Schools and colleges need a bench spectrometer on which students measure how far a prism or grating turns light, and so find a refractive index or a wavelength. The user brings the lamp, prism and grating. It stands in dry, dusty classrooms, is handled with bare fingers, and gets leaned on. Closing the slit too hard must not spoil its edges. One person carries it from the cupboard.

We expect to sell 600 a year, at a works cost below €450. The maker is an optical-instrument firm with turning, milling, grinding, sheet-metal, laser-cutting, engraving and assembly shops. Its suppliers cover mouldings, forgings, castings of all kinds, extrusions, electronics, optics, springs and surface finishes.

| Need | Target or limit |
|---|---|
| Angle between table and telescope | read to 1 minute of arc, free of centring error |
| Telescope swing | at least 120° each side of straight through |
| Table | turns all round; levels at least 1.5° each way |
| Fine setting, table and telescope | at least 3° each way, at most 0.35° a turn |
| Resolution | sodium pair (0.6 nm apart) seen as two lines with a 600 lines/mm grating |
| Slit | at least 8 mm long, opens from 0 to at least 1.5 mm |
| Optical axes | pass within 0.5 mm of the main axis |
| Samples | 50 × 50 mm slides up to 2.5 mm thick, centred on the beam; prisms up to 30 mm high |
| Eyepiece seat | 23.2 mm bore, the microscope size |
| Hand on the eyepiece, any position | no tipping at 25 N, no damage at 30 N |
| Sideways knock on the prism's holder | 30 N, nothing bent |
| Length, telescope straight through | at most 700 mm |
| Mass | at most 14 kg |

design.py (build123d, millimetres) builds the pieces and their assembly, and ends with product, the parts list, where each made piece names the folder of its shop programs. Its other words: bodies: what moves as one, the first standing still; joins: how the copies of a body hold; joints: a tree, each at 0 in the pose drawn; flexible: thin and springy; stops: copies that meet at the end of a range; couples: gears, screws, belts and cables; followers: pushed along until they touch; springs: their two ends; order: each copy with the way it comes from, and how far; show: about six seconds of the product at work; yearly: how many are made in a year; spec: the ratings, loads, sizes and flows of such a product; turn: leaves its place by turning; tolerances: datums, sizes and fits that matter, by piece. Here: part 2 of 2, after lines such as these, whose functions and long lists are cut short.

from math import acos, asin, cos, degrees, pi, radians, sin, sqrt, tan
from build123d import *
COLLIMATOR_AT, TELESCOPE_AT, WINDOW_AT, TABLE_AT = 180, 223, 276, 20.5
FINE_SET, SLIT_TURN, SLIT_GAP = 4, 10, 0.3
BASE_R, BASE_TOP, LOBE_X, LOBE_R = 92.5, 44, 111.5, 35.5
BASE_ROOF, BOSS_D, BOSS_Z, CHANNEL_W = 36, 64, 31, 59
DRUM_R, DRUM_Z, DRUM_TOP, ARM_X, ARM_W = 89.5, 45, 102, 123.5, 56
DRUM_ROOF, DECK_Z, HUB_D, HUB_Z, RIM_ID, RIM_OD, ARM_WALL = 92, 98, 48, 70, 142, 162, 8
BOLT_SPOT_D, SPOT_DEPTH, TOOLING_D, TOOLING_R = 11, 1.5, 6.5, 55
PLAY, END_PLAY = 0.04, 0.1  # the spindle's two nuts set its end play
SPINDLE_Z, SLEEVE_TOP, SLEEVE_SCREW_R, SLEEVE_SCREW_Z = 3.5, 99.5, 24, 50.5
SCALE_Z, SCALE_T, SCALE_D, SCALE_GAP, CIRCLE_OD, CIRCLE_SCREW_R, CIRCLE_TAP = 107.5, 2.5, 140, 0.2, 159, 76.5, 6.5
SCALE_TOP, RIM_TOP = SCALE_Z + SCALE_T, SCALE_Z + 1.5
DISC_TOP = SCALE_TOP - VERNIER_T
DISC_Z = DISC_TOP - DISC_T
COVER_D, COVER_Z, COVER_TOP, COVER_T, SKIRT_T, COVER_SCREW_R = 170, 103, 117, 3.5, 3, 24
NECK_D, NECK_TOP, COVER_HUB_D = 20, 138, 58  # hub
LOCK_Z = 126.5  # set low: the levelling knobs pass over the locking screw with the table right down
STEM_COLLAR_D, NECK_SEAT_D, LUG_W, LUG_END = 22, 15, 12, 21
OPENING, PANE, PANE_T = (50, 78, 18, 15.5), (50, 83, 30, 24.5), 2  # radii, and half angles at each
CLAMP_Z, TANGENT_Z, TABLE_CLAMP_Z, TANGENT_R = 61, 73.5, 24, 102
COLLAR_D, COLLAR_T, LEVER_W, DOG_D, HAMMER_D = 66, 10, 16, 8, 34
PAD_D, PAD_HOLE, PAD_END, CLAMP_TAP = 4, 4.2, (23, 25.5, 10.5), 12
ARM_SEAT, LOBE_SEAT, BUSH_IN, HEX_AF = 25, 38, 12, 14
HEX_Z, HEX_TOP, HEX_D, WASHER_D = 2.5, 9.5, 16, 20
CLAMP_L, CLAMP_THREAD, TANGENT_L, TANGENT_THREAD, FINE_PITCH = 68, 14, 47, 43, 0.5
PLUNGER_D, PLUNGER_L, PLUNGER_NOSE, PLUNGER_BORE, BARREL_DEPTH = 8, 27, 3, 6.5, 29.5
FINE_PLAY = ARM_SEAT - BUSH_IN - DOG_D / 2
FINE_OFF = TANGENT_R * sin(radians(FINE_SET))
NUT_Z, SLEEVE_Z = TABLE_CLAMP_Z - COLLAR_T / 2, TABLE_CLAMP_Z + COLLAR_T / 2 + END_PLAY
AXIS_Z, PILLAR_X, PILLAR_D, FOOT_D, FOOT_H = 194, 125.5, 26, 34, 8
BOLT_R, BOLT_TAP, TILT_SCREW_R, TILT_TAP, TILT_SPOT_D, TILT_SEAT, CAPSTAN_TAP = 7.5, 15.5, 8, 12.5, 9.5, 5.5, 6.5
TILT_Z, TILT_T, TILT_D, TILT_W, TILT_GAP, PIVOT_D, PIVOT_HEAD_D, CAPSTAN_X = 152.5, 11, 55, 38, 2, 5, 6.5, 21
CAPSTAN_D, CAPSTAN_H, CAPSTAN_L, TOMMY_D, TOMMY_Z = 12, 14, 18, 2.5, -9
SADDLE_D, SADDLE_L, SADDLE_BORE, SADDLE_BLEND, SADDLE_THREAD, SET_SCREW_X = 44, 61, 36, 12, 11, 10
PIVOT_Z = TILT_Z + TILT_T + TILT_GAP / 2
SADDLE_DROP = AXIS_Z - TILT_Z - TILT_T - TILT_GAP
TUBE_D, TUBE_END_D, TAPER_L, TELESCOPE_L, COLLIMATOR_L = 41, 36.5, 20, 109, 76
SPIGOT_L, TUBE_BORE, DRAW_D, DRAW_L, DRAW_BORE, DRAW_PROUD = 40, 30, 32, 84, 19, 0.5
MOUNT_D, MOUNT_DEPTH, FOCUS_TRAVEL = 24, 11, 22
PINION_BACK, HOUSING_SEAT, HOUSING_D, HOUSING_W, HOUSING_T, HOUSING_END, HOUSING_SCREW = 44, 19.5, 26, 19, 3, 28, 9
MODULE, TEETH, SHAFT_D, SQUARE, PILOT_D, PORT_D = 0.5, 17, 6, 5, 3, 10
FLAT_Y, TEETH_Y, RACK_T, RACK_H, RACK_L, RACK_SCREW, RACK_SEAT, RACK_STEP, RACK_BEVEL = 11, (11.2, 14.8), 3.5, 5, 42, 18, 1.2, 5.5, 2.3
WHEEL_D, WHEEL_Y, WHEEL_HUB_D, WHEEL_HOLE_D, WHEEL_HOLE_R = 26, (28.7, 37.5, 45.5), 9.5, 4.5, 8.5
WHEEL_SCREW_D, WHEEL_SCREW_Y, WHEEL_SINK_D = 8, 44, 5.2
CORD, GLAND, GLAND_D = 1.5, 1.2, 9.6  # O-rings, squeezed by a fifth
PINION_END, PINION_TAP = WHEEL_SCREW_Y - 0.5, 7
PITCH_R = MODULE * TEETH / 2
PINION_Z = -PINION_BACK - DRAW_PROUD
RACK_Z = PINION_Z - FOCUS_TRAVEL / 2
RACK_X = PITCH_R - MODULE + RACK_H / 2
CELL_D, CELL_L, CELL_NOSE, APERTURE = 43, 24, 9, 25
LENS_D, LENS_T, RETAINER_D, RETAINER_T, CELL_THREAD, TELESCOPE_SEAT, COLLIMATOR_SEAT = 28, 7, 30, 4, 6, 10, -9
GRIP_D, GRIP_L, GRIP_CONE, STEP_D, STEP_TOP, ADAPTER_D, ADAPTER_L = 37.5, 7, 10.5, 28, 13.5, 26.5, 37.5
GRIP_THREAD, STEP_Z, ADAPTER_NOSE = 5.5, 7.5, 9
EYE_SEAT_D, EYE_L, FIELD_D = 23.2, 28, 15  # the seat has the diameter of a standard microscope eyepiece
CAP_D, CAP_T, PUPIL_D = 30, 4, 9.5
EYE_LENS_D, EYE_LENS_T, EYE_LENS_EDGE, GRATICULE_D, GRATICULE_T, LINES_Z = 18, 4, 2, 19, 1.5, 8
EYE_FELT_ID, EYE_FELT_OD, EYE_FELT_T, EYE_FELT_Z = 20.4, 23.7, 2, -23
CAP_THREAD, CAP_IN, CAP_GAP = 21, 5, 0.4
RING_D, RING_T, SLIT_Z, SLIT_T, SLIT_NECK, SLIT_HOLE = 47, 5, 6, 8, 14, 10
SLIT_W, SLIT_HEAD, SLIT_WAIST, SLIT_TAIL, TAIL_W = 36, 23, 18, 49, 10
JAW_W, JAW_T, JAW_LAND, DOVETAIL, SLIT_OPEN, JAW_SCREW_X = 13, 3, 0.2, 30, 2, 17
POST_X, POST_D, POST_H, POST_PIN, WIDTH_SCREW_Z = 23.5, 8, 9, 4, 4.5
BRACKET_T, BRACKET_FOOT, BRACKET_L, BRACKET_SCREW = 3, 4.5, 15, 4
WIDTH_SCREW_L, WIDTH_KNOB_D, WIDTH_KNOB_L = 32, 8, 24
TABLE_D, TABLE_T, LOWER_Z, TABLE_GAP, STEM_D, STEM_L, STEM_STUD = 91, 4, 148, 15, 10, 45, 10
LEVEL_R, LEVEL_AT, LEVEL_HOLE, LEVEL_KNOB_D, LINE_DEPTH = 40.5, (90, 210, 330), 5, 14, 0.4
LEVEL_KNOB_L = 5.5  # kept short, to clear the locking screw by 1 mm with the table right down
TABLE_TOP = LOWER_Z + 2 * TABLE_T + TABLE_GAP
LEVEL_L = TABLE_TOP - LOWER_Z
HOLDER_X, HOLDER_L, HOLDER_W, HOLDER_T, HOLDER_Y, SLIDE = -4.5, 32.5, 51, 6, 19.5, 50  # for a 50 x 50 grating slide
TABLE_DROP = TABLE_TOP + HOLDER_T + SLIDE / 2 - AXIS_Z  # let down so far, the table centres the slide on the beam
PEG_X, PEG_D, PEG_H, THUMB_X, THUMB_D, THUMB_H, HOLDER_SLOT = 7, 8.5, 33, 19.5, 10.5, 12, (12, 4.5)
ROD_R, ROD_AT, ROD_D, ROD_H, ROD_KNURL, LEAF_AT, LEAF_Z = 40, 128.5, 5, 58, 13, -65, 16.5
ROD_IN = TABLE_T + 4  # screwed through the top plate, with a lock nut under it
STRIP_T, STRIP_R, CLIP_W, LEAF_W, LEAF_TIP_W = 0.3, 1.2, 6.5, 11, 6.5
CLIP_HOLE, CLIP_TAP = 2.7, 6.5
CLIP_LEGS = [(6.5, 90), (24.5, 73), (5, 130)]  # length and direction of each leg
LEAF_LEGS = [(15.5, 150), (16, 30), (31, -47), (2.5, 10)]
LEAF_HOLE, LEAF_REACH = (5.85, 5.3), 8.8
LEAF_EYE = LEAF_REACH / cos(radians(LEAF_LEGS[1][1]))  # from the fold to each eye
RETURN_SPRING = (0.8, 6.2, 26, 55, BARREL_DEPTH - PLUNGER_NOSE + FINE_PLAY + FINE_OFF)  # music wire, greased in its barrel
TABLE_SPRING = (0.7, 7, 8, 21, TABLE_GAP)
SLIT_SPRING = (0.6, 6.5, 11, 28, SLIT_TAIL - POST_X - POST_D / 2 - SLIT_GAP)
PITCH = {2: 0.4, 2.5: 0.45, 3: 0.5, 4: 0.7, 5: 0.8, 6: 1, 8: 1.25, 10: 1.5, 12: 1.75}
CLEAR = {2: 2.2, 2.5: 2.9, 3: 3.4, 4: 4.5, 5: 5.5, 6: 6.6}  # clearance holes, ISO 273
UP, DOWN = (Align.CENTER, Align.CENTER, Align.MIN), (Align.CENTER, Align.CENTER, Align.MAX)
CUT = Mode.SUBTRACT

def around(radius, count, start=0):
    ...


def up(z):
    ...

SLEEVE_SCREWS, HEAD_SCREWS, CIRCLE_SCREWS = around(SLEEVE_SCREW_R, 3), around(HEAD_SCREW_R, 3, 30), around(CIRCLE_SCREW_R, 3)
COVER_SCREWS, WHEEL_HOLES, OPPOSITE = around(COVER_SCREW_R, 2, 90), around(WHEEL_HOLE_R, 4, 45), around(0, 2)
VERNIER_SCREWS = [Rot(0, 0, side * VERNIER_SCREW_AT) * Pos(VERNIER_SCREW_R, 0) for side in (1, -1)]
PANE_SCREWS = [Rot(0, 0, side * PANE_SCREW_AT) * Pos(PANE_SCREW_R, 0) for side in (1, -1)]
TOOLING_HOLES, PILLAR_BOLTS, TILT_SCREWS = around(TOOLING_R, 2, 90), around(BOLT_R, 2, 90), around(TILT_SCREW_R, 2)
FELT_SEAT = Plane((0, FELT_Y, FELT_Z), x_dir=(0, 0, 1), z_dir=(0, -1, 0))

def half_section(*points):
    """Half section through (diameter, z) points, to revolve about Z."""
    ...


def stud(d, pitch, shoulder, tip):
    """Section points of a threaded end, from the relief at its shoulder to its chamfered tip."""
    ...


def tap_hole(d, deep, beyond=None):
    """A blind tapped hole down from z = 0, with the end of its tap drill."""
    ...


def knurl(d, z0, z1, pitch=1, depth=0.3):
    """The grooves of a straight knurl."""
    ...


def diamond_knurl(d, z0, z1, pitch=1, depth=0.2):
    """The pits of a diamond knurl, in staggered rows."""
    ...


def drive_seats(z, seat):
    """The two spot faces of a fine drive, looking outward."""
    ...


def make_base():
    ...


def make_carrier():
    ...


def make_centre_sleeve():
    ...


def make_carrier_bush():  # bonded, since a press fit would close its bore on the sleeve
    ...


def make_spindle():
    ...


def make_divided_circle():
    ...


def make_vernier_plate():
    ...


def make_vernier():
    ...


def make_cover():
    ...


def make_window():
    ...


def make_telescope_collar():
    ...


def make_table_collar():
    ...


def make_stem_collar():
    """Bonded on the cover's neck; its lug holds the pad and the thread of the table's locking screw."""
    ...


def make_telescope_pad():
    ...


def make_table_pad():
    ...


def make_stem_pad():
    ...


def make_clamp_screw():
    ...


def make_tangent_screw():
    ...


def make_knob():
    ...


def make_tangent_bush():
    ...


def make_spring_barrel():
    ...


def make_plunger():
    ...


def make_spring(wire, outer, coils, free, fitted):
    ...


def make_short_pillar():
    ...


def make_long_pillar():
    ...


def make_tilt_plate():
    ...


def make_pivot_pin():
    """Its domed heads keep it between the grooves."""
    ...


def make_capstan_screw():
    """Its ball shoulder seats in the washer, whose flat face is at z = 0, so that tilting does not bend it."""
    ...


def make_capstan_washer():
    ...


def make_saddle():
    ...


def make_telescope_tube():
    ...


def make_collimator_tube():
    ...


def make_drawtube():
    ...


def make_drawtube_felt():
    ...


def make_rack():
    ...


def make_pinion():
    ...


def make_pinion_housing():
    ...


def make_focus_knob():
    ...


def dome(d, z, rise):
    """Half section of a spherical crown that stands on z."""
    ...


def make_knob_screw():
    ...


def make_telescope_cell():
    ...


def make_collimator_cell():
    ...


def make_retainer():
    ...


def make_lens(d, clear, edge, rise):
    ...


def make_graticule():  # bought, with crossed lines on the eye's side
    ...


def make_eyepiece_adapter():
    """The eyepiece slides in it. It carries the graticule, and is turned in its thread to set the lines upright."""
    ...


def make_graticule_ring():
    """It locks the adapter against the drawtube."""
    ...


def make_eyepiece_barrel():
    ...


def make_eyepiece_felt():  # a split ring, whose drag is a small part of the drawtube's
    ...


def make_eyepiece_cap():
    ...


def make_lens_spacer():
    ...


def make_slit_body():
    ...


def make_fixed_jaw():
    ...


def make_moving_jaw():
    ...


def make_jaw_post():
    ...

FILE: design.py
def make_slit_bracket():
    with BuildPart() as bracket:
        with BuildSketch(Plane.XZ):
            Polygon((-BRACKET_L, -BRACKET_FOOT), (BRACKET_T, -BRACKET_FOOT), (BRACKET_T, SLIT_T + POST_H), (0, SLIT_T + POST_H), (0, 0), (-BRACKET_L, 0), align=None)
        extrude(amount=TAIL_W / 2, both=True)
        with Locations((-BRACKET_SCREW, 0)):
            Hole(CLEAR[2.5] / 2)
        with Locations(Plane((0, 0, SLIT_T + WIDTH_SCREW_Z), z_dir=(1, 0, 0))):
            Hole(4.2 / 2)
    return bracket.part

def make_width_screw():
    d, top = WIDTH_KNOB_D, WIDTH_KNOB_L - 2
    with BuildPart() as screw:
        revolve(half_section((0, -WIDTH_SCREW_L), (3.2, -WIDTH_SCREW_L), (4, 0.4 - WIDTH_SCREW_L), (4, 0), (6, 0), (6, 3), (d, 5), (d, top), (0, top)) + dome(d, top, 2), Axis.Z)
        add(diamond_knurl(d, 5, top), mode=CUT)
    return screw.part


def make_lock_ring():
    with BuildPart() as ring:
        revolve(half_section((MOUNT_D, 0), (DRAW_D - 1, 0), (DRAW_D - 1, 1.3), (RING_D - 1, 1.3), (RING_D, 1.8), (RING_D, RING_T - 0.5), (RING_D - 1, RING_T), (MOUNT_D, RING_T)), Axis.Z)
        add(diamond_knurl(RING_D, 1.8, RING_T, 0.9), mode=CUT)
    return ring.part


# Prism table: x runs along its guide lines

LEVELS = [Rot(0, 0, angle) * Pos(LEVEL_R, 0) for angle in LEVEL_AT]
LINES_Y = (0, -LEVEL_R / 2)
THUMBS = [Pos(THUMB_X, side * HOLDER_Y) for side in (1, -1)]
ROD = Rot(0, 0, ROD_AT) * Pos(ROD_R, 0) * Rot(0, 0, -ROD_AT)


def make_table_stem():
    d, top = STEM_D - PLAY, LOWER_Z - NECK_TOP
    with BuildPart() as stem:
        revolve(half_section((0, -STEM_L), (d - 1.6, -STEM_L), (d, 0.8 - STEM_L), (d, TABLE_DROP), (NECK_D - 2, TABLE_DROP), (NECK_D - 2, top), *stud(8, PITCH[8], top, top + STEM_STUD), (0, top + STEM_STUD)), Axis.Z)
    return stem.part


def table_disc():
    with BuildPart() as disc:
        Cylinder(TABLE_D / 2, TABLE_T, align=UP)
        chamfer(disc.edges().sort_by(Axis.Z)[-1], 0.6)
    return disc.part


def make_lower_plate():
    with BuildPart() as plate:
        add(table_disc())
        Hole(8.1 / 2)
        with Locations(*LEVELS):
            Hole(LEVEL_HOLE / 2)
    return plate.part


def make_top_plate():
    with BuildPart() as plate:
        add(table_disc())
        with Locations(*LEVELS, *THUMBS):
            Hole(4 / 2)
        with Locations(ROD):
            Hole(ROD_D / 2)
        with BuildSketch(Plane.YZ):
            with Locations(*[(y, TABLE_T) for y in LINES_Y]):
                RegularPolygon(LINE_DEPTH, 4)
        extrude(amount=TABLE_D, both=True, mode=CUT)
    return plate.part


def make_levelling_screw():
    """Its cone seats in the lower plate's hole, at z = 0."""
    d, cone = LEVEL_KNOB_D, (LEVEL_HOLE - LEVEL_KNOB_D) / 2
    end = cone - LEVEL_KNOB_L
    with BuildPart() as screw:
        revolve(half_section((0, end), (d - 1, end), (d, end + 0.5), (d, cone), (4, (LEVEL_HOLE - 4) / 2), (4, LEVEL_L - 0.5), (3, LEVEL_L), (0, LEVEL_L)), Axis.Z)
        add(knurl(d, end, cone + 1), mode=CUT)
    return screw.part


def holder_plan():
    with BuildSketch() as plan:
        with Locations((HOLDER_X + HOLDER_L / 2, 0)):
            RectangleRounded(HOLDER_L, HOLDER_W, 1.5)
    return plan.sketch


PEGS = [Pos(PEG_X, side * HOLDER_Y) for side in (1, -1)]
CLIP_SEATS = [Plane((HOLDER_X, side * HOLDER_Y, HOLDER_T / 2), x_dir=(0, 1, 0), z_dir=(-1, 0, 0)).location for side in (1, -1)]


def make_holder_foot():
    with BuildPart() as foot:
        with BuildSketch():
            add(holder_plan())
            with Locations(*THUMBS):
                SlotOverall(*HOLDER_SLOT, mode=CUT)
            with Locations(*PEGS):
                Circle(4 / 2, mode=CUT)
        extrude(amount=HOLDER_T)
        with Locations(*CLIP_SEATS):
            add(tap_hole(2.5, CLIP_TAP), mode=CUT)
    return foot.part


def domed_stud(d, height, rise, length):
    with BuildPart() as post:
        revolve(half_section((0, -length), *stud(4, PITCH[4], 0, -length)[::-1], (d, 0), (d, height - rise), (0, height - rise)) + dome(d, height - rise, rise), Axis.Z)
    return post.part


def make_holder_post():
    return domed_stud(PEG_D, PEG_H, 1, HOLDER_T - 0.5)


def make_thumbscrew():
    with BuildPart() as screw:
        add(domed_stud(THUMB_D, THUMB_H, 1.5, HOLDER_T + TABLE_T))
        add(knurl(THUMB_D, 0, THUMB_H, 1), mode=CUT)
    return screw.part


def make_prism_post():
    with BuildPart() as post:
        revolve(half_section((0, -ROD_IN), (ROD_D - 1, -ROD_IN), (ROD_D, 0.5 - ROD_IN), (ROD_D, ROD_H - 1), (0, ROD_H - 1)) + dome(ROD_D, ROD_H - 1, 1), Axis.Z)
        add(diamond_knurl(ROD_D, ROD_H - ROD_KNURL, ROD_H - 1), mode=CUT)
    return post.part


def corners(legs):
    points = [Vector(0, 0)]
    for length, angle in legs:
        points.append(points[-1] + Vector(length, 0).rotate(Axis.Z, angle))
    return points


def strip(legs, width):
    """Spring strip bent in the XZ plane, from the origin along the middle of its legs."""
    with BuildPart() as bent:
        with BuildLine(Plane.XZ) as path:
            FilletPolyline(*[(p.X, p.Y) for p in corners(legs)], radius=STRIP_R + STRIP_T / 2)
        with BuildSketch(Plane((0, 0, 0), x_dir=(0, 1, 0), z_dir=leg_plane(legs, 0).x_dir)):
            Rectangle(width, STRIP_T)
        sweep(path=path.line)
    return bent.part


def leg_plane(legs, k):
    """The middle plane of a leg, x along it from its first corner."""
    start, a = corners(legs)[k], radians(legs[k][1])
    return Plane((start.X, 0, start.Y), x_dir=(cos(a), 0, sin(a)), z_dir=(-sin(a), 0, cos(a)))


def make_grating_clip():
    with BuildPart() as clip:
        add(strip(CLIP_LEGS, CLIP_W))
        with Locations(leg_plane(CLIP_LEGS, 0)), Locations((CLIP_HOLE, 0)):
            Cylinder(2.7 / 2, 2, mode=CUT)
    return clip.part


def make_prism_leaf():
    """The post passes both legs of the fold, which spread and bite on it."""
    length = LEAF_LEGS[2][0]
    with BuildPart() as leaf:
        add(strip(LEAF_LEGS, LEAF_W))
        for k, x in ((0, LEAF_LEGS[0][0] - LEAF_EYE), (1, LEAF_EYE)):
            with BuildSketch(leg_plane(LEAF_LEGS, k)):
                with Locations((x, 0)):
                    SlotOverall(*LEAF_HOLE)
            extrude(amount=STRIP_T, both=True, mode=CUT)
        with BuildSketch(leg_plane(LEAF_LEGS, 2)):
            Polygon((2, LEAF_W / 2), (length - 2, LEAF_TIP_W / 2), (length + 5, LEAF_TIP_W / 2), (length + 5, LEAF_W), (2, LEAF_W), align=None)
            mirror(about=Plane.XZ)
        extrude(amount=4, both=True, mode=CUT)
    return leaf.part


# Standard parts

def make_screw(d, length, head_d, head_h, crown, recess):
    with BuildPart() as screw:
        revolve(half_section((0, -length), (d, -length), (d, 0), (head_d, 0), (head_d, head_h - crown), (head_d - 2 * crown, head_h), (0, head_h)), Axis.Z)
        extrude(Pos(0, 0, head_h) * recess, head_h / 2, dir=(0, 0, -1), mode=CUT)
    return screw.part


def make_pan_screw(d, length):
    return make_screw(d, length, *{2: (4, 1.6), 2.5: (5, 2.1), 3: (5.6, 2.4)}[d], 0.4 * d, Rectangle(d, d / 4) + Rectangle(d / 4, d))

def make_cap_screw(d, length):
    head, key = {4: (7, 3), 5: (8.5, 4), 6: (10, 5)}[d]
    return make_screw(d, length, head, d, d / 10, RegularPolygon(key / 2, 6, major_radius=False))


def make_countersunk_screw():
    with BuildPart() as screw:
        revolve(half_section((0, -8), (3, -8), (3, -1.86), (6.7, 0), (0, 0)), Axis.Z)
    return screw.part


def make_set_screw():
    with BuildPart() as screw:
        Cylinder(5 / 2, 8, align=DOWN)
        chamfer(screw.edges().sort_by(Axis.Z)[0], 0.6)
    return screw.part


def make_pin(d, length):
    with BuildPart() as pin:
        Cylinder(d / 2, length, align=UP)
        chamfer(pin.edges().filter_by(GeomType.CIRCLE), d / 10)
    return pin.part


def make_washer(bore, outside, t):
    with BuildPart() as washer:
        Cylinder(outside / 2, t, align=UP)
        Hole(bore / 2)
    return washer.part


def make_nut(d, flats, t):
    with BuildPart() as nut:
        with BuildSketch():
            RegularPolygon(flats / 2, 6, major_radius=False)
        extrude(amount=t)
        Hole(d / 2)
    return nut.part


def make_o_ring(bore):
    with BuildPart() as ring:
        Torus((bore + CORD) / 2, CORD / 2)
    return ring.part


# Places. Pairs are in the order telescope, collimator; or telescope drive, table drive, and then the stem's lock.

FLIP, TO_X, TO_Y = Rot(180, 0, 0), Rot(0, 90, 0), Rot(-90, 0, 0)
CARRIER, BASE, COVER = Rot(0, 0, TELESCOPE_AT), Rot(0, 0, COLLIMATOR_AT), Rot(0, 0, WINDOW_AT)
COLLARS = [CARRIER * Rot(0, 0, FINE_SET) * up(CLAMP_Z), BASE * up(TABLE_CLAMP_Z) * FLIP * Rot(0, 0, FINE_SET), COVER * up(LOCK_Z) * Rot(0, 0, 180)]
CLAMPS = [c * TO_Y * up(end) for c, end in zip(COLLARS, PAD_END)]
DRIVES = [(CARRIER * Pos(TANGENT_R, 0, TANGENT_Z) * TO_Y, ARM_SEAT, DOG_D), (BASE * Pos(TANGENT_R, 0, TABLE_CLAMP_Z) * FLIP * TO_Y, LOBE_SEAT, HAMMER_D)]
TANGENTS = [line * up(FINE_OFF + dog / 2) for line, seat, dog in DRIVES]
PLUNGERS = [line * up(FINE_OFF - dog / 2) * FLIP for line, seat, dog in DRIVES]
PILLARS = [side * Pos(PILLAR_X, 0) for side in (CARRIER, BASE)]
CAPSTANS = [p * up(TILT_Z) * Pos(x, 0) * Rot(0, 0, -20) for p in PILLARS for x in (CAPSTAN_X, -CAPSTAN_X)]
SADDLES = [p * up(AXIS_Z) for p in PILLARS]
CELLS = [s * TO_X * up(-SADDLE_L / 2) for s in SADDLES]
TUBES = [s * TO_X * up(SADDLE_L / 2) * Rot(0, 0, roll) for s, roll in zip(SADDLES, (0, 180))]
DRAWS = [t * up(length + DRAW_PROUD) for t, length in zip(TUBES, (TELESCOPE_L, COLLIMATOR_L))]
PINIONS = [d * up(PINION_Z) * TO_Y for d in DRAWS]
HOUSINGS = [p * Rot(0, 0, 90) for p in PINIONS]
RACKS = [d * Plane((RACK_X, FLAT_Y, RACK_Z), x_dir=(0, 0, 1), z_dir=(0, 1, 0)).location for d in DRAWS]
LENSES = [c * up(seat) * FLIP for c, seat in zip(CELLS, (TELESCOPE_SEAT, COLLIMATOR_SEAT))]
EYEPIECE = DRAWS[0] * up(ADAPTER_L)
SLIT = DRAWS[1] * up(SLIT_Z) * Rot(0, 0, 180 - SLIT_TURN)
WIDTH_SCREW = SLIT * Pos(SLIT_TAIL + BRACKET_T, 0, SLIT_T + WIDTH_SCREW_Z) * TO_X
TABLE = Rot(0, 0, TABLE_AT)
TOP = TABLE * up(TABLE_TOP)
LEAF = TOP * ROD * Rot(0, 0, LEAF_AT) * Pos(-LEAF_REACH - corners(LEAF_LEGS)[1].X, 0, LEAF_Z - corners(LEAF_LEGS)[1].Y)

if __name__ == "__main__":
    knob, clamp, tangent, bush, barrel, plunger = make_knob(), make_clamp_screw(), make_tangent_screw(), make_tangent_bush(), make_spring_barrel(), make_plunger()
    saddle, plate, capstan, drawtube, rack, pinion = make_saddle(), make_tilt_plate(), make_capstan_screw(), make_drawtube(), make_rack(), make_pinion()
    housing, wheel, leveller, thumbscrew = make_pinion_housing(), make_focus_knob(), make_levelling_screw(), make_thumbscrew()
    eye_lens = make_lens(EYE_LENS_D, EYE_LENS_D - 2.2, EYE_LENS_EDGE, EYE_LENS_T - EYE_LENS_EDGE)
    assembly = Compound(children=[
        BASE * make_base(),  # Base
        BASE * make_centre_sleeve(),  # Centre sleeve
        *[BASE * p * up(SLEEVE_SCREW_Z) * make_cap_screw(4, 16) for p in SLEEVE_SCREWS],  # Sleeve screw
        CARRIER * make_carrier(),  # Carrier
        CARRIER * make_carrier_bush(),  # Carrier bush
        CARRIER * up(SCALE_Z) * make_divided_circle(),  # Divided circle
        *[CARRIER * p * up(SCALE_TOP) * make_pan_screw(2.5, 8) for p in CIRCLE_SCREWS],  # Circle screw
        COVER * make_spindle(),  # Spindle
        up(NUT_Z - 2.5) * make_washer(13, 24, 2.5),  # Spindle washer
        *[up(NUT_Z - 2.5 - 6 * k) * make_nut(12, 18, 6) for k in (1, 2)],  # Spindle nut
        COVER * up(DISC_Z) * make_vernier_plate(),  # Vernier plate
        *[COVER * p * up(DISC_TOP - 0.1) * make_countersunk_screw() for p in HEAD_SCREWS],  # Spindle screw
        *[COVER * p * up(DISC_TOP) * make_vernier() for p in OPPOSITE],  # Vernier
        *[COVER * p * s * up(SCALE_TOP) * make_pan_screw(2.5, 5) for p in OPPOSITE for s in VERNIER_SCREWS],  # Vernier screw
        COVER * make_cover(),  # Cover
        *[COVER * p * up(COVER_TOP) * make_pan_screw(3, 12) for p in COVER_SCREWS],  # Cover screw
        *[COVER * p * up(COVER_TOP) * make_window() for p in OPPOSITE],  # Window
        *[COVER * p * s * up(COVER_TOP + PANE_T) * make_pan_screw(3, 5) for p in OPPOSITE for s in PANE_SCREWS],  # Window screw
        COLLARS[0] * make_telescope_collar(),  # Telescope collar
        COLLARS[0] * Pos(TANGENT_R, 0, -COLLAR_T / 2) * make_pin(DOG_D, 24),  # Dog pin
        CLAMPS[0] * make_telescope_pad(),  # Telescope pad
        COLLARS[1] * make_table_collar(),  # Table collar
        CLAMPS[1] * make_table_pad(),  # Table pad
        COLLARS[2] * make_stem_collar(),  # Stem collar
        CLAMPS[2] * make_stem_pad(),  # Stem pad
        *[p * clamp for p in CLAMPS],  # Clamp screw
        *[p * up(CLAMP_L) * knob for p in CLAMPS],  # Knob
        *[p * tangent for p in TANGENTS],  # Tangent screw
        *[p * up(TANGENT_L) * knob for p in TANGENTS],  # Knob
        *[line * up(seat) * bush for line, seat, dog in DRIVES],  # Tangent bush
        *[line * FLIP * up(seat) * barrel for line, seat, dog in DRIVES],  # Spring barrel
        *[p * plunger for p in PLUNGERS],  # Plunger
        *[p * up(PLUNGER_NOSE) * make_spring(*RETURN_SPRING) for p in PLUNGERS],  # Return spring
        PILLARS[0] * up(DRUM_TOP) * make_short_pillar(),  # Short pillar
        PILLARS[1] * up(BASE_TOP) * make_long_pillar(),  # Long pillar
        *[p * s * up(roof + SPOT_DEPTH) * FLIP * make_cap_screw(6, 20) for p, roof in zip(PILLARS, (DRUM_ROOF, BASE_ROOF)) for s in PILLAR_BOLTS],  # Pillar bolt
        *[p * up(TILT_Z) * plate for p in PILLARS],  # Tilt plate
        *[p * s * up(TILT_Z + TILT_SEAT) * make_cap_screw(5, 16) for p in PILLARS for s in TILT_SCREWS],  # Tilt plate screw
        *[p * up(PIVOT_Z) * TO_Y * make_pivot_pin() for p in PILLARS],  # Pivot pin
        *[p * capstan for p in CAPSTANS],  # Capstan screw
        *[p * make_capstan_washer() for p in CAPSTANS],  # Capstan washer
        *[p * saddle for p in SADDLES],  # Saddle
        *[p * Pos(SET_SCREW_X, 0, 0.015 - SADDLE_BORE / 2 - 8) * FLIP * make_set_screw() for p in SADDLES],  # Tube set screw
        TUBES[0] * make_telescope_tube(),  # Telescope tube
        TUBES[1] * make_collimator_tube(),  # Collimator tube
        CELLS[0] * make_telescope_cell(),  # Telescope cell
        CELLS[1] * make_collimator_cell(),  # Collimator cell
        *[p * make_lens(LENS_D, APERTURE - 0.2, LENS_T, 0.7) for p in LENSES],  # Objective
        *[p * up(LENS_T) * make_retainer() for p in LENSES],  # Retainer
        *[p * drawtube for p in DRAWS],  # Drawtube
        *[p * FELT_SEAT.location * make_drawtube_felt() for p in DRAWS],  # Drawtube felt
        *[p * rack for p in RACKS],  # Rack
        *[p * s * up(RACK_SEAT) * make_pan_screw(2, 4) for p in RACKS for s in around(RACK_SCREW, 2)],  # Rack screw
        *[p * pinion for p in PINIONS],  # Pinion
        *[p * housing for p in HOUSINGS],  # Pinion housing
        *[p * s * up(HOUSING_SEAT + HOUSING_T) * make_pan_screw(2.5, 6) for p in HOUSINGS for s in around(HOUSING_SCREW, 2)],  # Housing screw
        *[p * up(WHEEL_Y[0] - GLAND / 2) * make_o_ring(SHAFT_D) for p in PINIONS],  # Friction ring
        *[p * wheel for p in PINIONS],  # Focus knob
        *[p * up(WHEEL_SCREW_Y) * Rot(0, 0, 20) * make_knob_screw() for p in PINIONS],  # Knob screw
        DRAWS[0] * make_eyepiece_adapter(),  # Eyepiece adapter
        DRAWS[0] * up(LINES_Z - GRATICULE_T) * make_graticule(),  # Graticule
        DRAWS[0] * make_graticule_ring(),  # Graticule ring
        EYEPIECE * make_eyepiece_barrel(),  # Eyepiece barrel
        EYEPIECE * up(EYE_FELT_Z) * make_eyepiece_felt(),  # Eyepiece felt
        *[EYEPIECE * p * eye_lens for p in (up(1 - EYE_L), up(CAP_T / 2) * FLIP)],  # Eyepiece lens
        EYEPIECE * up(1 - EYE_L + EYE_LENS_EDGE) * make_lens_spacer(),  # Lens spacer
        EYEPIECE * make_eyepiece_cap(),  # Eyepiece cap
        DRAWS[1] * make_lock_ring(),  # Lock ring
        SLIT * make_slit_body(),  # Slit body
        SLIT * up(SLIT_T - JAW_T) * Rot(0, 0, 180) * make_fixed_jaw(),  # Fixed jaw
        SLIT * Pos(SLIT_GAP, 0, SLIT_T - JAW_T) * make_moving_jaw(),  # Moving jaw
        SLIT * Pos(SLIT_GAP + POST_X, 0, SLIT_T) * make_jaw_post(),  # Jaw post
        SLIT * Pos(SLIT_TAIL, 0) * make_slit_bracket(),  # Slit bracket
        *[SLIT * p * make_pan_screw(2.5, 8) for p in (Pos(-JAW_SCREW_X, 0, SLIT_T), Pos(SLIT_TAIL - BRACKET_SCREW, 0, -BRACKET_FOOT) * FLIP)],  # Slit screw
        WIDTH_SCREW * make_width_screw(),  # Width screw
        WIDTH_SCREW * up(-BRACKET_T) * FLIP * make_spring(*SLIT_SPRING),  # Slit spring
        TABLE * up(NECK_TOP) * make_table_stem(),  # Table stem
        TABLE * up(LOWER_Z) * make_lower_plate(),  # Lower plate
        TABLE * up(LOWER_Z + TABLE_T) * make_nut(8, 13, 4),  # Stem nut
        TOP * up(-TABLE_T) * make_top_plate(),  # Top plate
        *[TABLE * p * up(LOWER_Z) * leveller for p in LEVELS],  # Levelling screw
        *[TABLE * p * up(LOWER_Z + TABLE_T) * make_spring(*TABLE_SPRING) for p in LEVELS],  # Table spring
        TOP * make_holder_foot(),  # Holder foot
        *[TOP * p * up(HOLDER_T) * make_holder_post() for p in PEGS],  # Holder post
        *[TOP * p * up(HOLDER_T) * thumbscrew for p in THUMBS],  # Thumbscrew
        *[TOP * Pos(HOLDER_X - STRIP_T / 2, y, HOLDER_T / 2 - CLIP_HOLE) * make_grating_clip() for y in (HOLDER_Y, -HOLDER_Y)],  # Grating clip
        *[TOP * p * up(STRIP_T) * make_pan_screw(2.5, 6) for p in CLIP_SEATS],  # Clip screw
        TOP * ROD * make_prism_post(),  # Prism post
        TOP * ROD * up(-TABLE_T) * FLIP * make_nut(ROD_D, 8, 2.5),  # Post nut
        LEAF * make_prism_leaf(),  # Prism leaf
    ])


def male(d, pitch, z0, z1):
    return {"male": True, "d": d, "pitch": pitch, "from": [0, 0, z0], "to": [0, 0, z1]}


def female(d, pitch, deep, place=Location()):
    """A tapped hole down from the origin of place."""
    return {"male": False, "d": d, "pitch": pitch, "from": at(place), "to": at(place * up(-deep))}


def at(place):
    return list(place.position)


def made(material, finish, **kinds):
    return {name.replace("_", " "): {"folder": name.lower(), "material": material, "finish": finish, "threads": threads} for name, threads in kinds.items()}


def copies(*names, k=1):
    return [f"{name}-{k}" for name in names]


def several(name, first, last):
    return [f"{name}-{k}" for k in range(first, last + 1)]


def joint(name, kind, on, place, span=None, **more):
    """A joint about the z axis of place; it moves the body of the same name."""
    return {"name": name, "type": kind, "on": on, "moves": name, "at": at(place), "axis": list(place.z_axis.direction), **({"range": span} if span else {}), **more}


def unscrew(engaged, pitch):
    """Degrees that take a screw off its thread."""
    return (engaged + 0.5) / pitch * 360


def put(names, place=Location(), travel=60):
    """A step of assembly: the pieces come in along the z axis of place."""
    return {"put": names if isinstance(names, list) else [names], "from": list(place.z_axis.direction), "travel": travel}


def spring(name, fixed, moving, place, length):
    return {"copy": name, "from": [fixed, at(place)], "to": [moving, at(place * up(length))]}


BRASS, ALUMINIUM, STEEL, STAINLESS, STRIP = "brass C360", "aluminium 6061-T6", "steel C45", "stainless steel 303", "stainless spring steel 301"
BLACK, GREY = "black paint", "#77777d paint"
SIDES, DRIVEN = ("telescope", "collimator"), ("telescope", "table")
M4_STUD, TURNS = lambda length: [male(4, PITCH[4], -1.1, -length)], 360 / FINE_PITCH
COLLAR_TAP = [female(5, PITCH[5], CLAMP_TAP, TO_Y * up(COLLAR_D / 2))]
CLAMPS_IN = [mouth - end for mouth, end in zip((COLLAR_D / 2, COLLAR_D / 2, LUG_END), PAD_END)]
FINE_END = degrees(asin(FINE_PLAY / TANGENT_R))
FINE_RANGE = [FINE_SET - FINE_END, FINE_SET + FINE_END]
SWING, UPRIGHT = [-9.3, 272.9], 90 + SLIT_TURN
TILT, LEVEL = 1.45, 2
LEVEL_PIVOT = TABLE * Pos(0, -LEVEL_R / 2, LOWER_Z - LEVEL_HOLE / 2) * TO_X
LEVEL_TURN = 1.5 * LEVEL_R * tan(radians(LEVEL)) / PITCH[4] * 360

def seat_taps(z, seat, wall):
    return [female(12, 1, wall, plane.location) for plane in drive_seats(z, seat)]


def cell_threads(seat):
    return [male(SADDLE_BORE, 1, 1.6, CELL_NOSE), female(RETAINER_D, 0.75, CELL_THREAD, up(seat - LENS_T + 1 - CELL_THREAD) * FLIP)]


def capstan_steps(k):
    """A capstan screw comes in from the side, over the pillar's foot, and then up."""
    outward = CAPSTANS[k - 1].position - (PILLARS[(k - 1) // 2] * up(TILT_Z)).position
    return [{"group": f"capstan {k}", "steps": [put(f"Capstan screw-{k}"), put(f"Capstan washer-{k}")]}, {"put": [f"@capstan {k}"], "path": [[0, 0, -CAPSTAN_L - 1], list(outward)]}]


def tube_steps(k):
    """A tube is built on the bench; k is 1 for the telescope, 2 for the collimator."""
    side, tube, pinion, cell = SIDES[k - 1].title(), TUBES[k - 1], PINIONS[k - 1], LENSES[k - 1]
    pair = lambda name: several(name, 2 * k - 1, 2 * k)
    return [put(f"Saddle-{k}"), put(f"{side} tube-1", tube), put(f"Tube set screw-{k}", FLIP),
            {"group": f"objective {k}", "steps": [put(f"{side} cell-1"), put(f"Objective-{k}", cell), put(f"Retainer-{k}", cell)]}, put(f"@objective {k}", cell),
            {"group": f"draw {k}", "steps": [put(f"Drawtube-{k}"), put(f"Rack-{k}", pinion), put(pair("Rack screw"), pinion), put(f"Drawtube felt-{k}", pinion * FLIP)]}, put(f"@draw {k}", tube, 100),
            *[put(names, pinion) for names in (f"Pinion-{k}", f"Pinion housing-{k}", pair("Housing screw"), f"Friction ring-{k}", f"Focus knob-{k}", f"Knob screw-{k}")],
            {"group": f"support {k}", "steps": [put(("Short pillar-1", "Long pillar-1")[k - 1]), put(f"Tilt plate-{k}"), put(pair("Tilt plate screw"))]},
            put(f"Pivot pin-{k}", FLIP), put(f"@support {k}", FLIP), *capstan_steps(2 * k - 1), *capstan_steps(2 * k)]


def screw_steps(stem, knob, place):
    return [{"group": stem, "steps": [put(stem), put(knob, place)]}, put(f"@{stem}", place, 90)]


def drive_steps(k):
    line = DRIVES[k - 1][0]
    return [*screw_steps(f"Clamp screw-{k}", f"Knob-{k}", CLAMPS[k - 1]), put(f"Tangent bush-{k}", line), *screw_steps(f"Tangent screw-{k}", f"Knob-{k + 3}", line),
            {"group": f"return {k}", "steps": [put(f"Spring barrel-{k}"), put(f"Return spring-{k}", line), put(f"Plunger-{k}", line)]}, put(f"@return {k}", line * FLIP)]


product = {
    "name": "Student optical spectrometer",
    "yearly": 600,
    "pieces": {
        **made("cast iron", GREY, Base=seat_taps(TABLE_CLAMP_Z, LOBE_SEAT, 10), Carrier=seat_taps(TANGENT_Z, ARM_SEAT, 7)),
        **made("aluminium A356", BLACK, Cover=[],
               Saddle=[female(SADDLE_BORE, 1, SADDLE_THREAD, Rot(0, -90, 0) * up(SADDLE_L / 2)), *[female(4, PITCH[4], CAPSTAN_TAP, p * up(-SADDLE_DROP) * FLIP) for p in around(CAPSTAN_X, 2)]]),
        **made("free-cutting steel 11SMnPb30", "blackened steel", Centre_sleeve=[]),
        **made("phosphor bronze", "bronze", Carrier_bush=[]),
        **made("nickel silver", "nickel", Divided_circle=[], Vernier=[]),
        **made("acrylic", "clear", Window=[]),
        **made("felt", "black felt", Drawtube_felt=[], Eyepiece_felt=[]),
        **made(ALUMINIUM, "aluminium", Telescope_collar=COLLAR_TAP, Table_collar=COLLAR_TAP),
        **made(ALUMINIUM, BLACK, Short_pillar=[], Long_pillar=[], Tilt_plate=[], Telescope_tube=[], Collimator_tube=[],
               Telescope_cell=cell_threads(TELESCOPE_SEAT), Collimator_cell=cell_threads(COLLIMATOR_SEAT)),
        **made(ALUMINIUM, "black anodised", Vernier_plate=[], Retainer=[male(RETAINER_D, 0.75, 0, RETAINER_T)], Eyepiece_cap=[male(CAP_THREAD, FINE_PITCH, -1.1, -CAP_IN)], Lens_spacer=[],
               Slit_body=[male(MOUNT_D, 1, -1.6, -SLIT_NECK)], Stem_collar=[female(5, PITCH[5], CLAMP_TAP, TO_Y * up(LUG_END))], Lower_plate=[],
               Top_plate=[*[female(4, PITCH[4], TABLE_T, p * up(TABLE_T)) for p in (*LEVELS, *THUMBS)], female(ROD_D, PITCH[ROD_D], TABLE_T, ROD * up(TABLE_T))],
               Holder_foot=[female(4, PITCH[4], HOLDER_T, p * up(HOLDER_T)) for p in PEGS], Holder_post=M4_STUD(HOLDER_T - 0.5)),
        **made(BRASS, "brass", Spindle=[male(12, PITCH[12], NUT_Z - 1.8, SPINDLE_Z)], Telescope_pad=[], Table_pad=[], Stem_pad=[], Plunger=[], Rack=[]),
        **{name: {**piece, "inside": "matt black paint"} for name, piece in
           made(BRASS, "chrome", Drawtube=[female(MOUNT_D, 1, MOUNT_DEPTH)], Eyepiece_adapter=[male(MOUNT_D, 1, STEP_Z - 1.6, -ADAPTER_NOSE)]).items()},
        **made(BRASS, "chrome", Knob=[], Tangent_bush=[male(12, 1, -1.6, -BUSH_IN), female(6, FINE_PITCH, HEX_TOP + BUSH_IN, up(HEX_TOP))], Spring_barrel=[male(12, 1, -1.6, -BUSH_IN)],
               Pinion_housing=[], Focus_knob=[], Knob_screw=[male(3, PITCH[3], -1.1, -6.5)], Graticule_ring=[female(MOUNT_D, 1, GRIP_THREAD, up(GRIP_THREAD))], Capstan_washer=[],
               Eyepiece_barrel=[female(CAP_THREAD, FINE_PITCH, 6, up(-CAP_GAP))], Lock_ring=[female(MOUNT_D, 1, RING_T, up(RING_T))],
               Jaw_post=[female(4, FINE_PITCH, POST_D, up(WIDTH_SCREW_Z) * TO_X * up(POST_D / 2))], Slit_bracket=[], Width_screw=[male(4, FINE_PITCH, 14 - WIDTH_SCREW_L, -WIDTH_SCREW_L)],
               Capstan_screw=[male(4, PITCH[4], CAPSTAN_L - 10, CAPSTAN_L)], Levelling_screw=[male(4, PITCH[4], LEVEL_L - 10, LEVEL_L)], Thumbscrew=M4_STUD(HOLDER_T + TABLE_T)),
        **made(STEEL, "chrome", Clamp_screw=[male(5, PITCH[5], CLAMP_THREAD, 0)], Prism_post=[male(ROD_D, PITCH[ROD_D], 1, -ROD_IN)]),
        **made(STEEL, "blackened steel", Pinion=[female(3, PITCH[3], PINION_TAP, up(PINION_END))]),
        **made(STAINLESS, "stainless steel", Pivot_pin=[], Fixed_jaw=[], Moving_jaw=[], Tangent_screw=[male(6, FINE_PITCH, TANGENT_THREAD, 0)],
               Table_stem=[male(8, PITCH[8], LOWER_Z - NECK_TOP + 2, LOWER_Z - NECK_TOP + STEM_STUD)]),
        **made("spring steel", "blackened steel", Return_spring=[]),
        **made("stainless steel 304", "stainless steel", Table_spring=[], Slit_spring=[]),
        **{name: {**piece, "flexible": True} for name, piece in made(STRIP, "stainless steel", Grating_clip=[], Prism_leaf=[]).items()},
        **{name: {"bought": size} for name, size in {
            "Sleeve screw": "ISO4762 M4x16", "Circle screw": "ISO7045 M2.5x8", "Spindle washer": "ISO7089 M12", "Spindle nut": "ISO4035 M12", "Spindle screw": "ISO10642 M3x8",
            "Vernier screw": "ISO7045 M2.5x5", "Cover screw": "ISO7045 M3x12", "Window screw": "ISO7045 M3x5", "Dog pin": "ISO2338 8x24", "Pillar bolt": "ISO4762 M6x20",
            "Tube set screw": "ISO4026 M5x8", "Rack screw": "ISO7045 M2x4", "Housing screw": "ISO7045 M2.5x6", "Tilt plate screw": "ISO4762 M5x16", "Friction ring": "ORING 6x1.5",
            "Slit screw": "ISO7045 M2.5x8", "Stem nut": "ISO4035 M8", "Post nut": "ISO4035 M5", "Clip screw": "ISO7045 M2.5x6"}.items()},
        "Objective": {"bought": "achromatic lens 28 mm, focal length 178 mm", "material": "glass", "finish": "clear", "grams": 13},
        "Eyepiece lens": {"bought": "plano-convex lens 18 mm, focal length 32 mm", "material": "glass", "finish": "clear", "grams": 2},
        "Graticule": {"bought": "cross-line graticule 19 x 1.5", "material": "glass", "finish": "clear", "grams": 1},
    },
    "bodies": {
        "frame": [],
        "swing": copies("Telescope collar", "Dog pin", "Telescope pad"),
        "telescope fine": [*copies("Carrier", "Carrier bush", "Divided circle", "Tangent bush", "Spring barrel", "Short pillar", "Tilt plate", "Pivot pin"),
                           *several("Circle screw", 1, 3), *several("Pillar bolt", 1, 2), *several("Tilt plate screw", 1, 2)],
        "table fine": copies("Table collar", "Table pad"),
        "table turn": [*copies("Spindle", "Spindle washer", "Vernier plate", "Cover", "Stem collar", "Stem pad"), *several("Spindle nut", 1, 2), *several("Spindle screw", 1, 3), *several("Vernier", 1, 2),
                       *several("Vernier screw", 1, 4), *several("Cover screw", 1, 2), *several("Window", 1, 2), *several("Window screw", 1, 4)],
        **{f"{name} clamp": copies("Clamp screw", "Knob", k=k) for k, name in enumerate((*DRIVEN, "stem"), 1)},
        **{f"{name} tangent": [f"Tangent screw-{k}", f"Knob-{k + 3}"] for k, name in enumerate(DRIVEN, 1)},
        **{f"{name} plunger": copies("Plunger", "Return spring", k=k) for k, name in enumerate(DRIVEN, 1)},
        **{f"{side} tilt": [*copies("Saddle", "Tube set screw", "Objective", "Retainer", "Pinion housing", "Friction ring", k=k), *copies(f"{side.title()} tube", f"{side.title()} cell"),
                            *several("Housing screw", 2 * k - 1, 2 * k)] for k, side in enumerate(SIDES, 1)},
        **{f"capstan {k}": copies("Capstan screw", "Capstan washer", k=k) for k in range(1, 5)},
        **{f"{side} knob": copies("Pinion", "Focus knob", "Knob screw", k=k) for k, side in enumerate(SIDES, 1)},
        "telescope focus": [*copies("Drawtube", "Drawtube felt", "Rack"), *several("Rack screw", 1, 2)],
        "collimator focus": [*copies("Drawtube", "Drawtube felt", "Rack", k=2), *several("Rack screw", 3, 4)],
        "graticule turn": copies("Eyepiece adapter", "Graticule"),
        "graticule ring": ["Graticule ring-1"],
        "eyepiece": [*copies("Eyepiece barrel", "Eyepiece felt", "Lens spacer", "Eyepiece cap"), *several("Eyepiece lens", 1, 2)],
        "slit turn": [*copies("Slit body", "Fixed jaw", "Slit bracket", "Slit spring"), *several("Slit screw", 1, 2)],
        "lock ring": ["Lock ring-1"],
        "width screw": ["Width screw-1"],
        "slit": copies("Moving jaw", "Jaw post"),
        "table lift": [*copies("Table stem", "Lower plate", "Stem nut"), *several("Table spring", 1, 3)],
        "table level": [*copies("Top plate", "Holder foot", "Prism post", "Post nut"), *several("Levelling screw", 2, 3),
                        *[copy for name in ("Holder post", "Thumbscrew", "Grating clip", "Clip screw") for copy in several(name, 1, 2)]],
        "levelling screw": ["Levelling screw-1"],
        "prism leaf": ["Prism leaf-1"],
    },
    "joins": [
        # Glue: retaining compound on the bush and the stem's collar, optical cement at the graticule's rim
        ["Carrier bush-1", "Carrier-1", "glue"], ["Stem collar-1", "Cover-1", "glue"], ["Graticule-1", "Eyepiece adapter-1", "glue"],
        ["Dog pin-1", "Telescope collar-1", "press"], ["Jaw post-1", "Moving jaw-1", "press"],
        *[[stem, f"Knob-{k}", "press"] for k, stem in enumerate(several("Clamp screw", 1, 3) + several("Tangent screw", 1, 2), 1)],
    ],
    "joints": [
        joint("swing", "hinge", "frame", up(CLAMP_Z), SWING, after={"telescope clamp": 180}, holds_by=["Telescope pad-1", "Centre sleeve-1"]),
        joint("telescope fine", "hinge", "swing", up(HUB_Z), FINE_RANGE),
        joint("table fine", "hinge", "frame", up(TABLE_CLAMP_Z), FINE_RANGE),
        joint("table turn", "hinge", "table fine", up(HUB_Z), after={"table clamp": 180}, holds_by=["Table pad-1", "Spindle-1"]),
        # The hand screws are not captive: each range runs on until the screw is off its thread
        *[joint(f"{name} clamp", "screw", on, place, [0, unscrew(deep, PITCH[5])], pitch=PITCH[5], comes_out=True)
          for name, on, place, deep in zip((*DRIVEN, "stem"), ("swing", "table fine", "table turn"), CLAMPS, CLAMPS_IN)],
        *[joint(f"{name} tangent", "screw", on, place, [-(FINE_PLAY + FINE_OFF) * TURNS, unscrew(FINE_PLAY - FINE_OFF + BUSH_IN + HEX_TOP, FINE_PITCH)], pitch=FINE_PITCH, comes_out=True)
          for name, on, place in zip(DRIVEN, ("telescope fine", "frame"), TANGENTS)],
        *[joint(f"{name} plunger", "slide", on, place, [FINE_OFF - FINE_PLAY, FINE_OFF + FINE_PLAY]) for name, on, place in zip(DRIVEN, ("telescope fine", "frame"), PLUNGERS)],
        *[joint(f"{side} tilt", "hinge", on, PILLARS[k] * up(PIVOT_Z) * TO_Y, [-TILT, TILT], after={f"capstan {2 * k + 1}": -360, f"capstan {2 * k + 2}": -360},
                holds_by=[f"Capstan washer-{2 * k + 1}", f"Tilt plate-{k + 1}"]) for k, (side, on) in enumerate(zip(SIDES, ("telescope fine", "frame")))],
        *[joint(f"capstan {k + 1}", "screw", f"{SIDES[k // 2]} tilt", place, [-unscrew(CAPSTAN_L - TILT_T - TILT_GAP, PITCH[4]), 0], pitch=PITCH[4], comes_out=True) for k, place in enumerate(CAPSTANS)],
        *[joint(f"{side} knob", "hinge", f"{side} tilt", PINIONS[k] * up(HOUSING_SEAT), [-degrees(FOCUS_TRAVEL / PITCH_R), 0], holds_by=[f"Friction ring-{k + 1}", f"Focus knob-{k + 1}"]) for k, side in enumerate(SIDES)],
        *[joint(f"{side} focus", "slide", f"{side} tilt", place, [0, FOCUS_TRAVEL]) for side, place in zip(SIDES, DRAWS)],
        joint("graticule turn", "screw", "telescope focus", DRAWS[0], [0, unscrew(STEP_Z + ADAPTER_NOSE, 1)], pitch=1, comes_out=True, after={"graticule ring": 90}, holds_by=["Graticule ring-1", "Drawtube-1"]),
        joint("eyepiece", "turn-slide", "graticule turn", EYEPIECE, {"slide": [0, EYE_L], "turn": [-180, 180]}, comes_out=True, holds_by=["Eyepiece felt-1", "Eyepiece adapter-1"]),
        joint("slit turn", "screw", "collimator focus", SLIT, [0, unscrew(SLIT_NECK, 1)], pitch=1, comes_out=True, after={"lock ring": 90}, holds_by=["Lock ring-1", "Drawtube-2"]),
        # The lines and the slit are unscrewed until they stand upright; each ring is then run down on the drawtube again
        *[joint(ring, "screw", on, place, [-UPRIGHT, 360], pitch=1, after={on: UPRIGHT}) for ring, on, place in zip(("graticule ring", "lock ring"), ("graticule turn", "slit turn"), DRAWS)],
        joint("width screw", "screw", "slit", WIDTH_SCREW, [(SLIT_GAP - SLIT_OPEN) * TURNS, unscrew(POST_D, FINE_PITCH)], pitch=FINE_PITCH, comes_out=True),
        joint("slit", "slide", "slit turn", SLIT * Pos(POST_X, 0, SLIT_T - 1) * TO_X, [-SLIT_GAP, SLIT_OPEN - SLIT_GAP]),
        joint("table lift", "turn-slide", "table turn", up(LOCK_Z), {"slide": [-TABLE_DROP, STEM_L], "turn": [-180, 180]}, comes_out=True, after={"stem clamp": 180}, holds_by=["Stem pad-1", "Table stem-1"]),
        joint("table level", "hinge", "table lift", LEVEL_PIVOT, [-LEVEL, LEVEL]),
        joint("levelling screw", "screw", "table level", TABLE * LEVELS[0] * up(TABLE_TOP), [-unscrew(TABLE_T, PITCH[4]), LEVEL_TURN], pitch=PITCH[4], comes_out=True),
        joint("prism leaf", "turn-slide", "table level", TOP * ROD * up(LEAF_Z), {"slide": [0, ROD_H - LEAF_Z / 2], "turn": [-270, 15]}, comes_out=True, holds_by=["Prism leaf-1", "Prism post-1"]),
    ],
    "stops": [
        {"joint": "swing", "at": SWING[0], "between": ["Telescope cell-1", "Collimator cell-1"]},
        {"joint": "swing", "at": SWING[1], "between": ["Knob-4", "Long pillar-1"]},
        *[{"joint": f"{side} focus", "at": end, "between": copies("Drawtube", "Pinion", k=k)} for k, side in enumerate(SIDES, 1) for end in (0, FOCUS_TRAVEL)],
        {"joint": "slit", "at": -SLIT_GAP, "between": ["Moving jaw-1", "Fixed jaw-1"]},
        {"joint": "slit", "at": SLIT_OPEN - SLIT_GAP, "between": ["Moving jaw-1", "Slit body-1"]},
        {"joint": "table lift.slide", "at": -TABLE_DROP, "between": ["Table stem-1", "Cover-1"]},
    ],
    "couples": [
        *[{"follows": f"{side} focus", "drive": f"{side} knob", "ratio": -radians(PITCH_R), "between": copies("Rack", "Pinion", k=k)} for k, side in enumerate(SIDES, 1)],
    ],
    "followers": [
        {"joint": "telescope fine", "between": ["Tangent screw-1", "Dog pin-1"], "toward": -1},
        {"joint": "table fine", "between": ["Table collar-1", "Tangent screw-2"], "toward": -1},
        {"joint": "slit", "between": ["Width screw-1", "Slit bracket-1"], "toward": -1},
        *[{"joint": f"{name} plunger", "between": [f"Plunger-{k}", dog], "toward": -1} for k, (name, dog) in enumerate(zip(DRIVEN, ("Dog pin-1", "Table collar-1")), 1)],
        {"joint": "table level", "between": ["Levelling screw-1", "Lower plate-1"], "toward": 1},
    ],
    "springs": [
        *[spring(f"Return spring-{k + 1}", f"{DRIVEN[k]} plunger", on, PLUNGERS[k] * up(PLUNGER_NOSE), RETURN_SPRING[-1]) for k, on in enumerate(("telescope fine", "frame"))],
        *[spring(f"Table spring-{k}", "table lift", "table level", TABLE * p * up(LOWER_Z + TABLE_T), TABLE_GAP) for k, p in enumerate(LEVELS, 1)],
        spring("Slit spring-1", "slit turn", "slit", WIDTH_SCREW * up(-BRACKET_T) * FLIP, SLIT_SPRING[-1]),
    ],
    "order": [
        put("Base-1"), put("Centre sleeve-1"), put(several("Sleeve screw", 1, 3)),
        {"group": "collar 1", "steps": [put("Telescope collar-1"), put("Dog pin-1"), put("Telescope pad-1", CLAMPS[0])]}, put("@collar 1"),
        {"group": "carrier", "steps": [put("Carrier-1"), put("Carrier bush-1", FLIP), put("Divided circle-1"), put(several("Circle screw", 1, 3))]},
        put("@carrier", travel=130),
        {"group": "spindle", "steps": [put("Spindle-1"), put("Vernier plate-1"), put(several("Spindle screw", 1, 3))]}, put("@spindle", travel=160),
        put(several("Vernier", 1, 2)), put(several("Vernier screw", 1, 4)),
        {"group": "collar 2", "steps": [put("Table collar-1"), put("Table pad-1", CLAMPS[1])]}, put("@collar 2", FLIP), put("Spindle washer-1", FLIP), put("Spindle nut-1", FLIP), put("Spindle nut-2", FLIP),
        *drive_steps(1), *drive_steps(2),
        put("Cover-1"), put(several("Cover screw", 1, 2)), put(several("Window", 1, 2)), put(several("Window screw", 1, 4)), put("Stem collar-1"), put("Stem pad-1", CLAMPS[2]),
        {"group": "telescope", "steps": [
            *tube_steps(1), {"group": "adapter", "steps": [put("Eyepiece adapter-1"), put("Graticule-1", EYEPIECE * FLIP), put("Graticule ring-1", EYEPIECE * FLIP)]}, put("@adapter", EYEPIECE),
            {"group": "eyepiece", "steps": [put("Eyepiece barrel-1"), put("Eyepiece felt-1", EYEPIECE * FLIP),
                                            *[put(name, EYEPIECE) for name in ("Eyepiece lens-1", "Lens spacer-1", "Eyepiece lens-2", "Eyepiece cap-1")]]}, put("@eyepiece", EYEPIECE)]},
        {"group": "collimator", "steps": [
            *tube_steps(2),
            {"group": "slit", "steps": [put("Slit body-1"), put("Lock ring-1", SLIT * FLIP), {"group": "jaw", "steps": [put("Moving jaw-1"), put("Jaw post-1", SLIT)]},
                                        put("@jaw", WIDTH_SCREW * FLIP), put("Fixed jaw-1", WIDTH_SCREW * FLIP), put("Slit screw-1", SLIT), put("Slit bracket-1", SLIT * FLIP),
                                        put("Slit screw-2", SLIT * FLIP), put("Slit spring-1", SLIT), put("Width screw-1", WIDTH_SCREW)]}, put("@slit", SLIT)]},

        {"group": "table", "steps": [
            put("Table stem-1"), put("Lower plate-1"), put("Stem nut-1"), put(several("Table spring", 1, 3)),
            {"group": "top", "steps": [put("Top plate-1"), put("Prism post-1"), put("Post nut-1", FLIP)]}, put("@top"), put(several("Levelling screw", 1, 3), FLIP),
            {"group": "holder", "steps": [put("Holder foot-1"), put(several("Holder post", 1, 2)), *[put(several(name, 1, 2), TOP * CLIP_SEATS[0]) for name in ("Grating clip", "Clip screw")]]},
            put("@holder"), put(several("Thumbscrew", 1, 2)), put("Prism leaf-1")]},
        put("@table", travel=130), *screw_steps("Clamp screw-3", "Knob-3", CLAMPS[2]),
        put("@telescope", travel=140), put(several("Pillar bolt", 1, 2), FLIP, 140), put("@collimator", travel=200), put(several("Pillar bolt", 3, 4), FLIP),
    ],
    # The circle runs true only if its rim and its recess are held close
    "tolerances": {name: {"features": [{"at": [d / 2, 0, z], "size": size}]} for name, d, z, size in
                   (("Carrier", CIRCLE_OD, (SCALE_Z + RIM_TOP) / 2, "H7"), ("Divided circle", CIRCLE_OD - PLAY, SCALE_T / 2, "h7"))},
    "show": [
        {"move": {"telescope clamp": 180, "table clamp": 180, "lock ring": 90}, "seconds": 0.4},
        {"move": {"swing": 360 - TELESCOPE_AT, "slit turn": UPRIGHT}, "seconds": 1.8},
        {"move": {"telescope knob": -88, "collimator knob": -229, "width screw": -360, "eyepiece.slide": 3, "lock ring": -UPRIGHT}, "seconds": 1},
        {"move": {"table turn": 70, "swing": 400 - TELESCOPE_AT}, "seconds": 1.4},
        {"move": {"telescope clamp": 0, "table clamp": 0}, "seconds": 0.4},
        {"move": {"telescope tangent": -2880}, "seconds": 1.2},
    ],
    "spec": {
        "work": [{"drive": "telescope knob", "by": "finger", "out": "telescope focus", "travel": FOCUS_TRAVEL, "newtons": 3},
                 {"drive": "telescope tangent", "by": "finger", "out": "telescope fine", "travel": 2 * FINE_END, "newtons": 500},
                 {"drive": "width screw", "by": "finger", "out": "slit", "travel": SLIT_OPEN, "newtons": 1}],
        "loads": [{"on": "Eyepiece adapter-1", "newtons": 30, "way": [0, 0, -1]}, {"on": "Top plate-1", "newtons": 5, "way": [0, 0, -1]},
                  {"on": "Prism post-1", "newtons": 30, "way": [1, 0, 0], "at": at(TOP * ROD * up(ROD_H - 1))}, {"joint": "telescope knob", "newton_metres": 0.5}],
    },
}
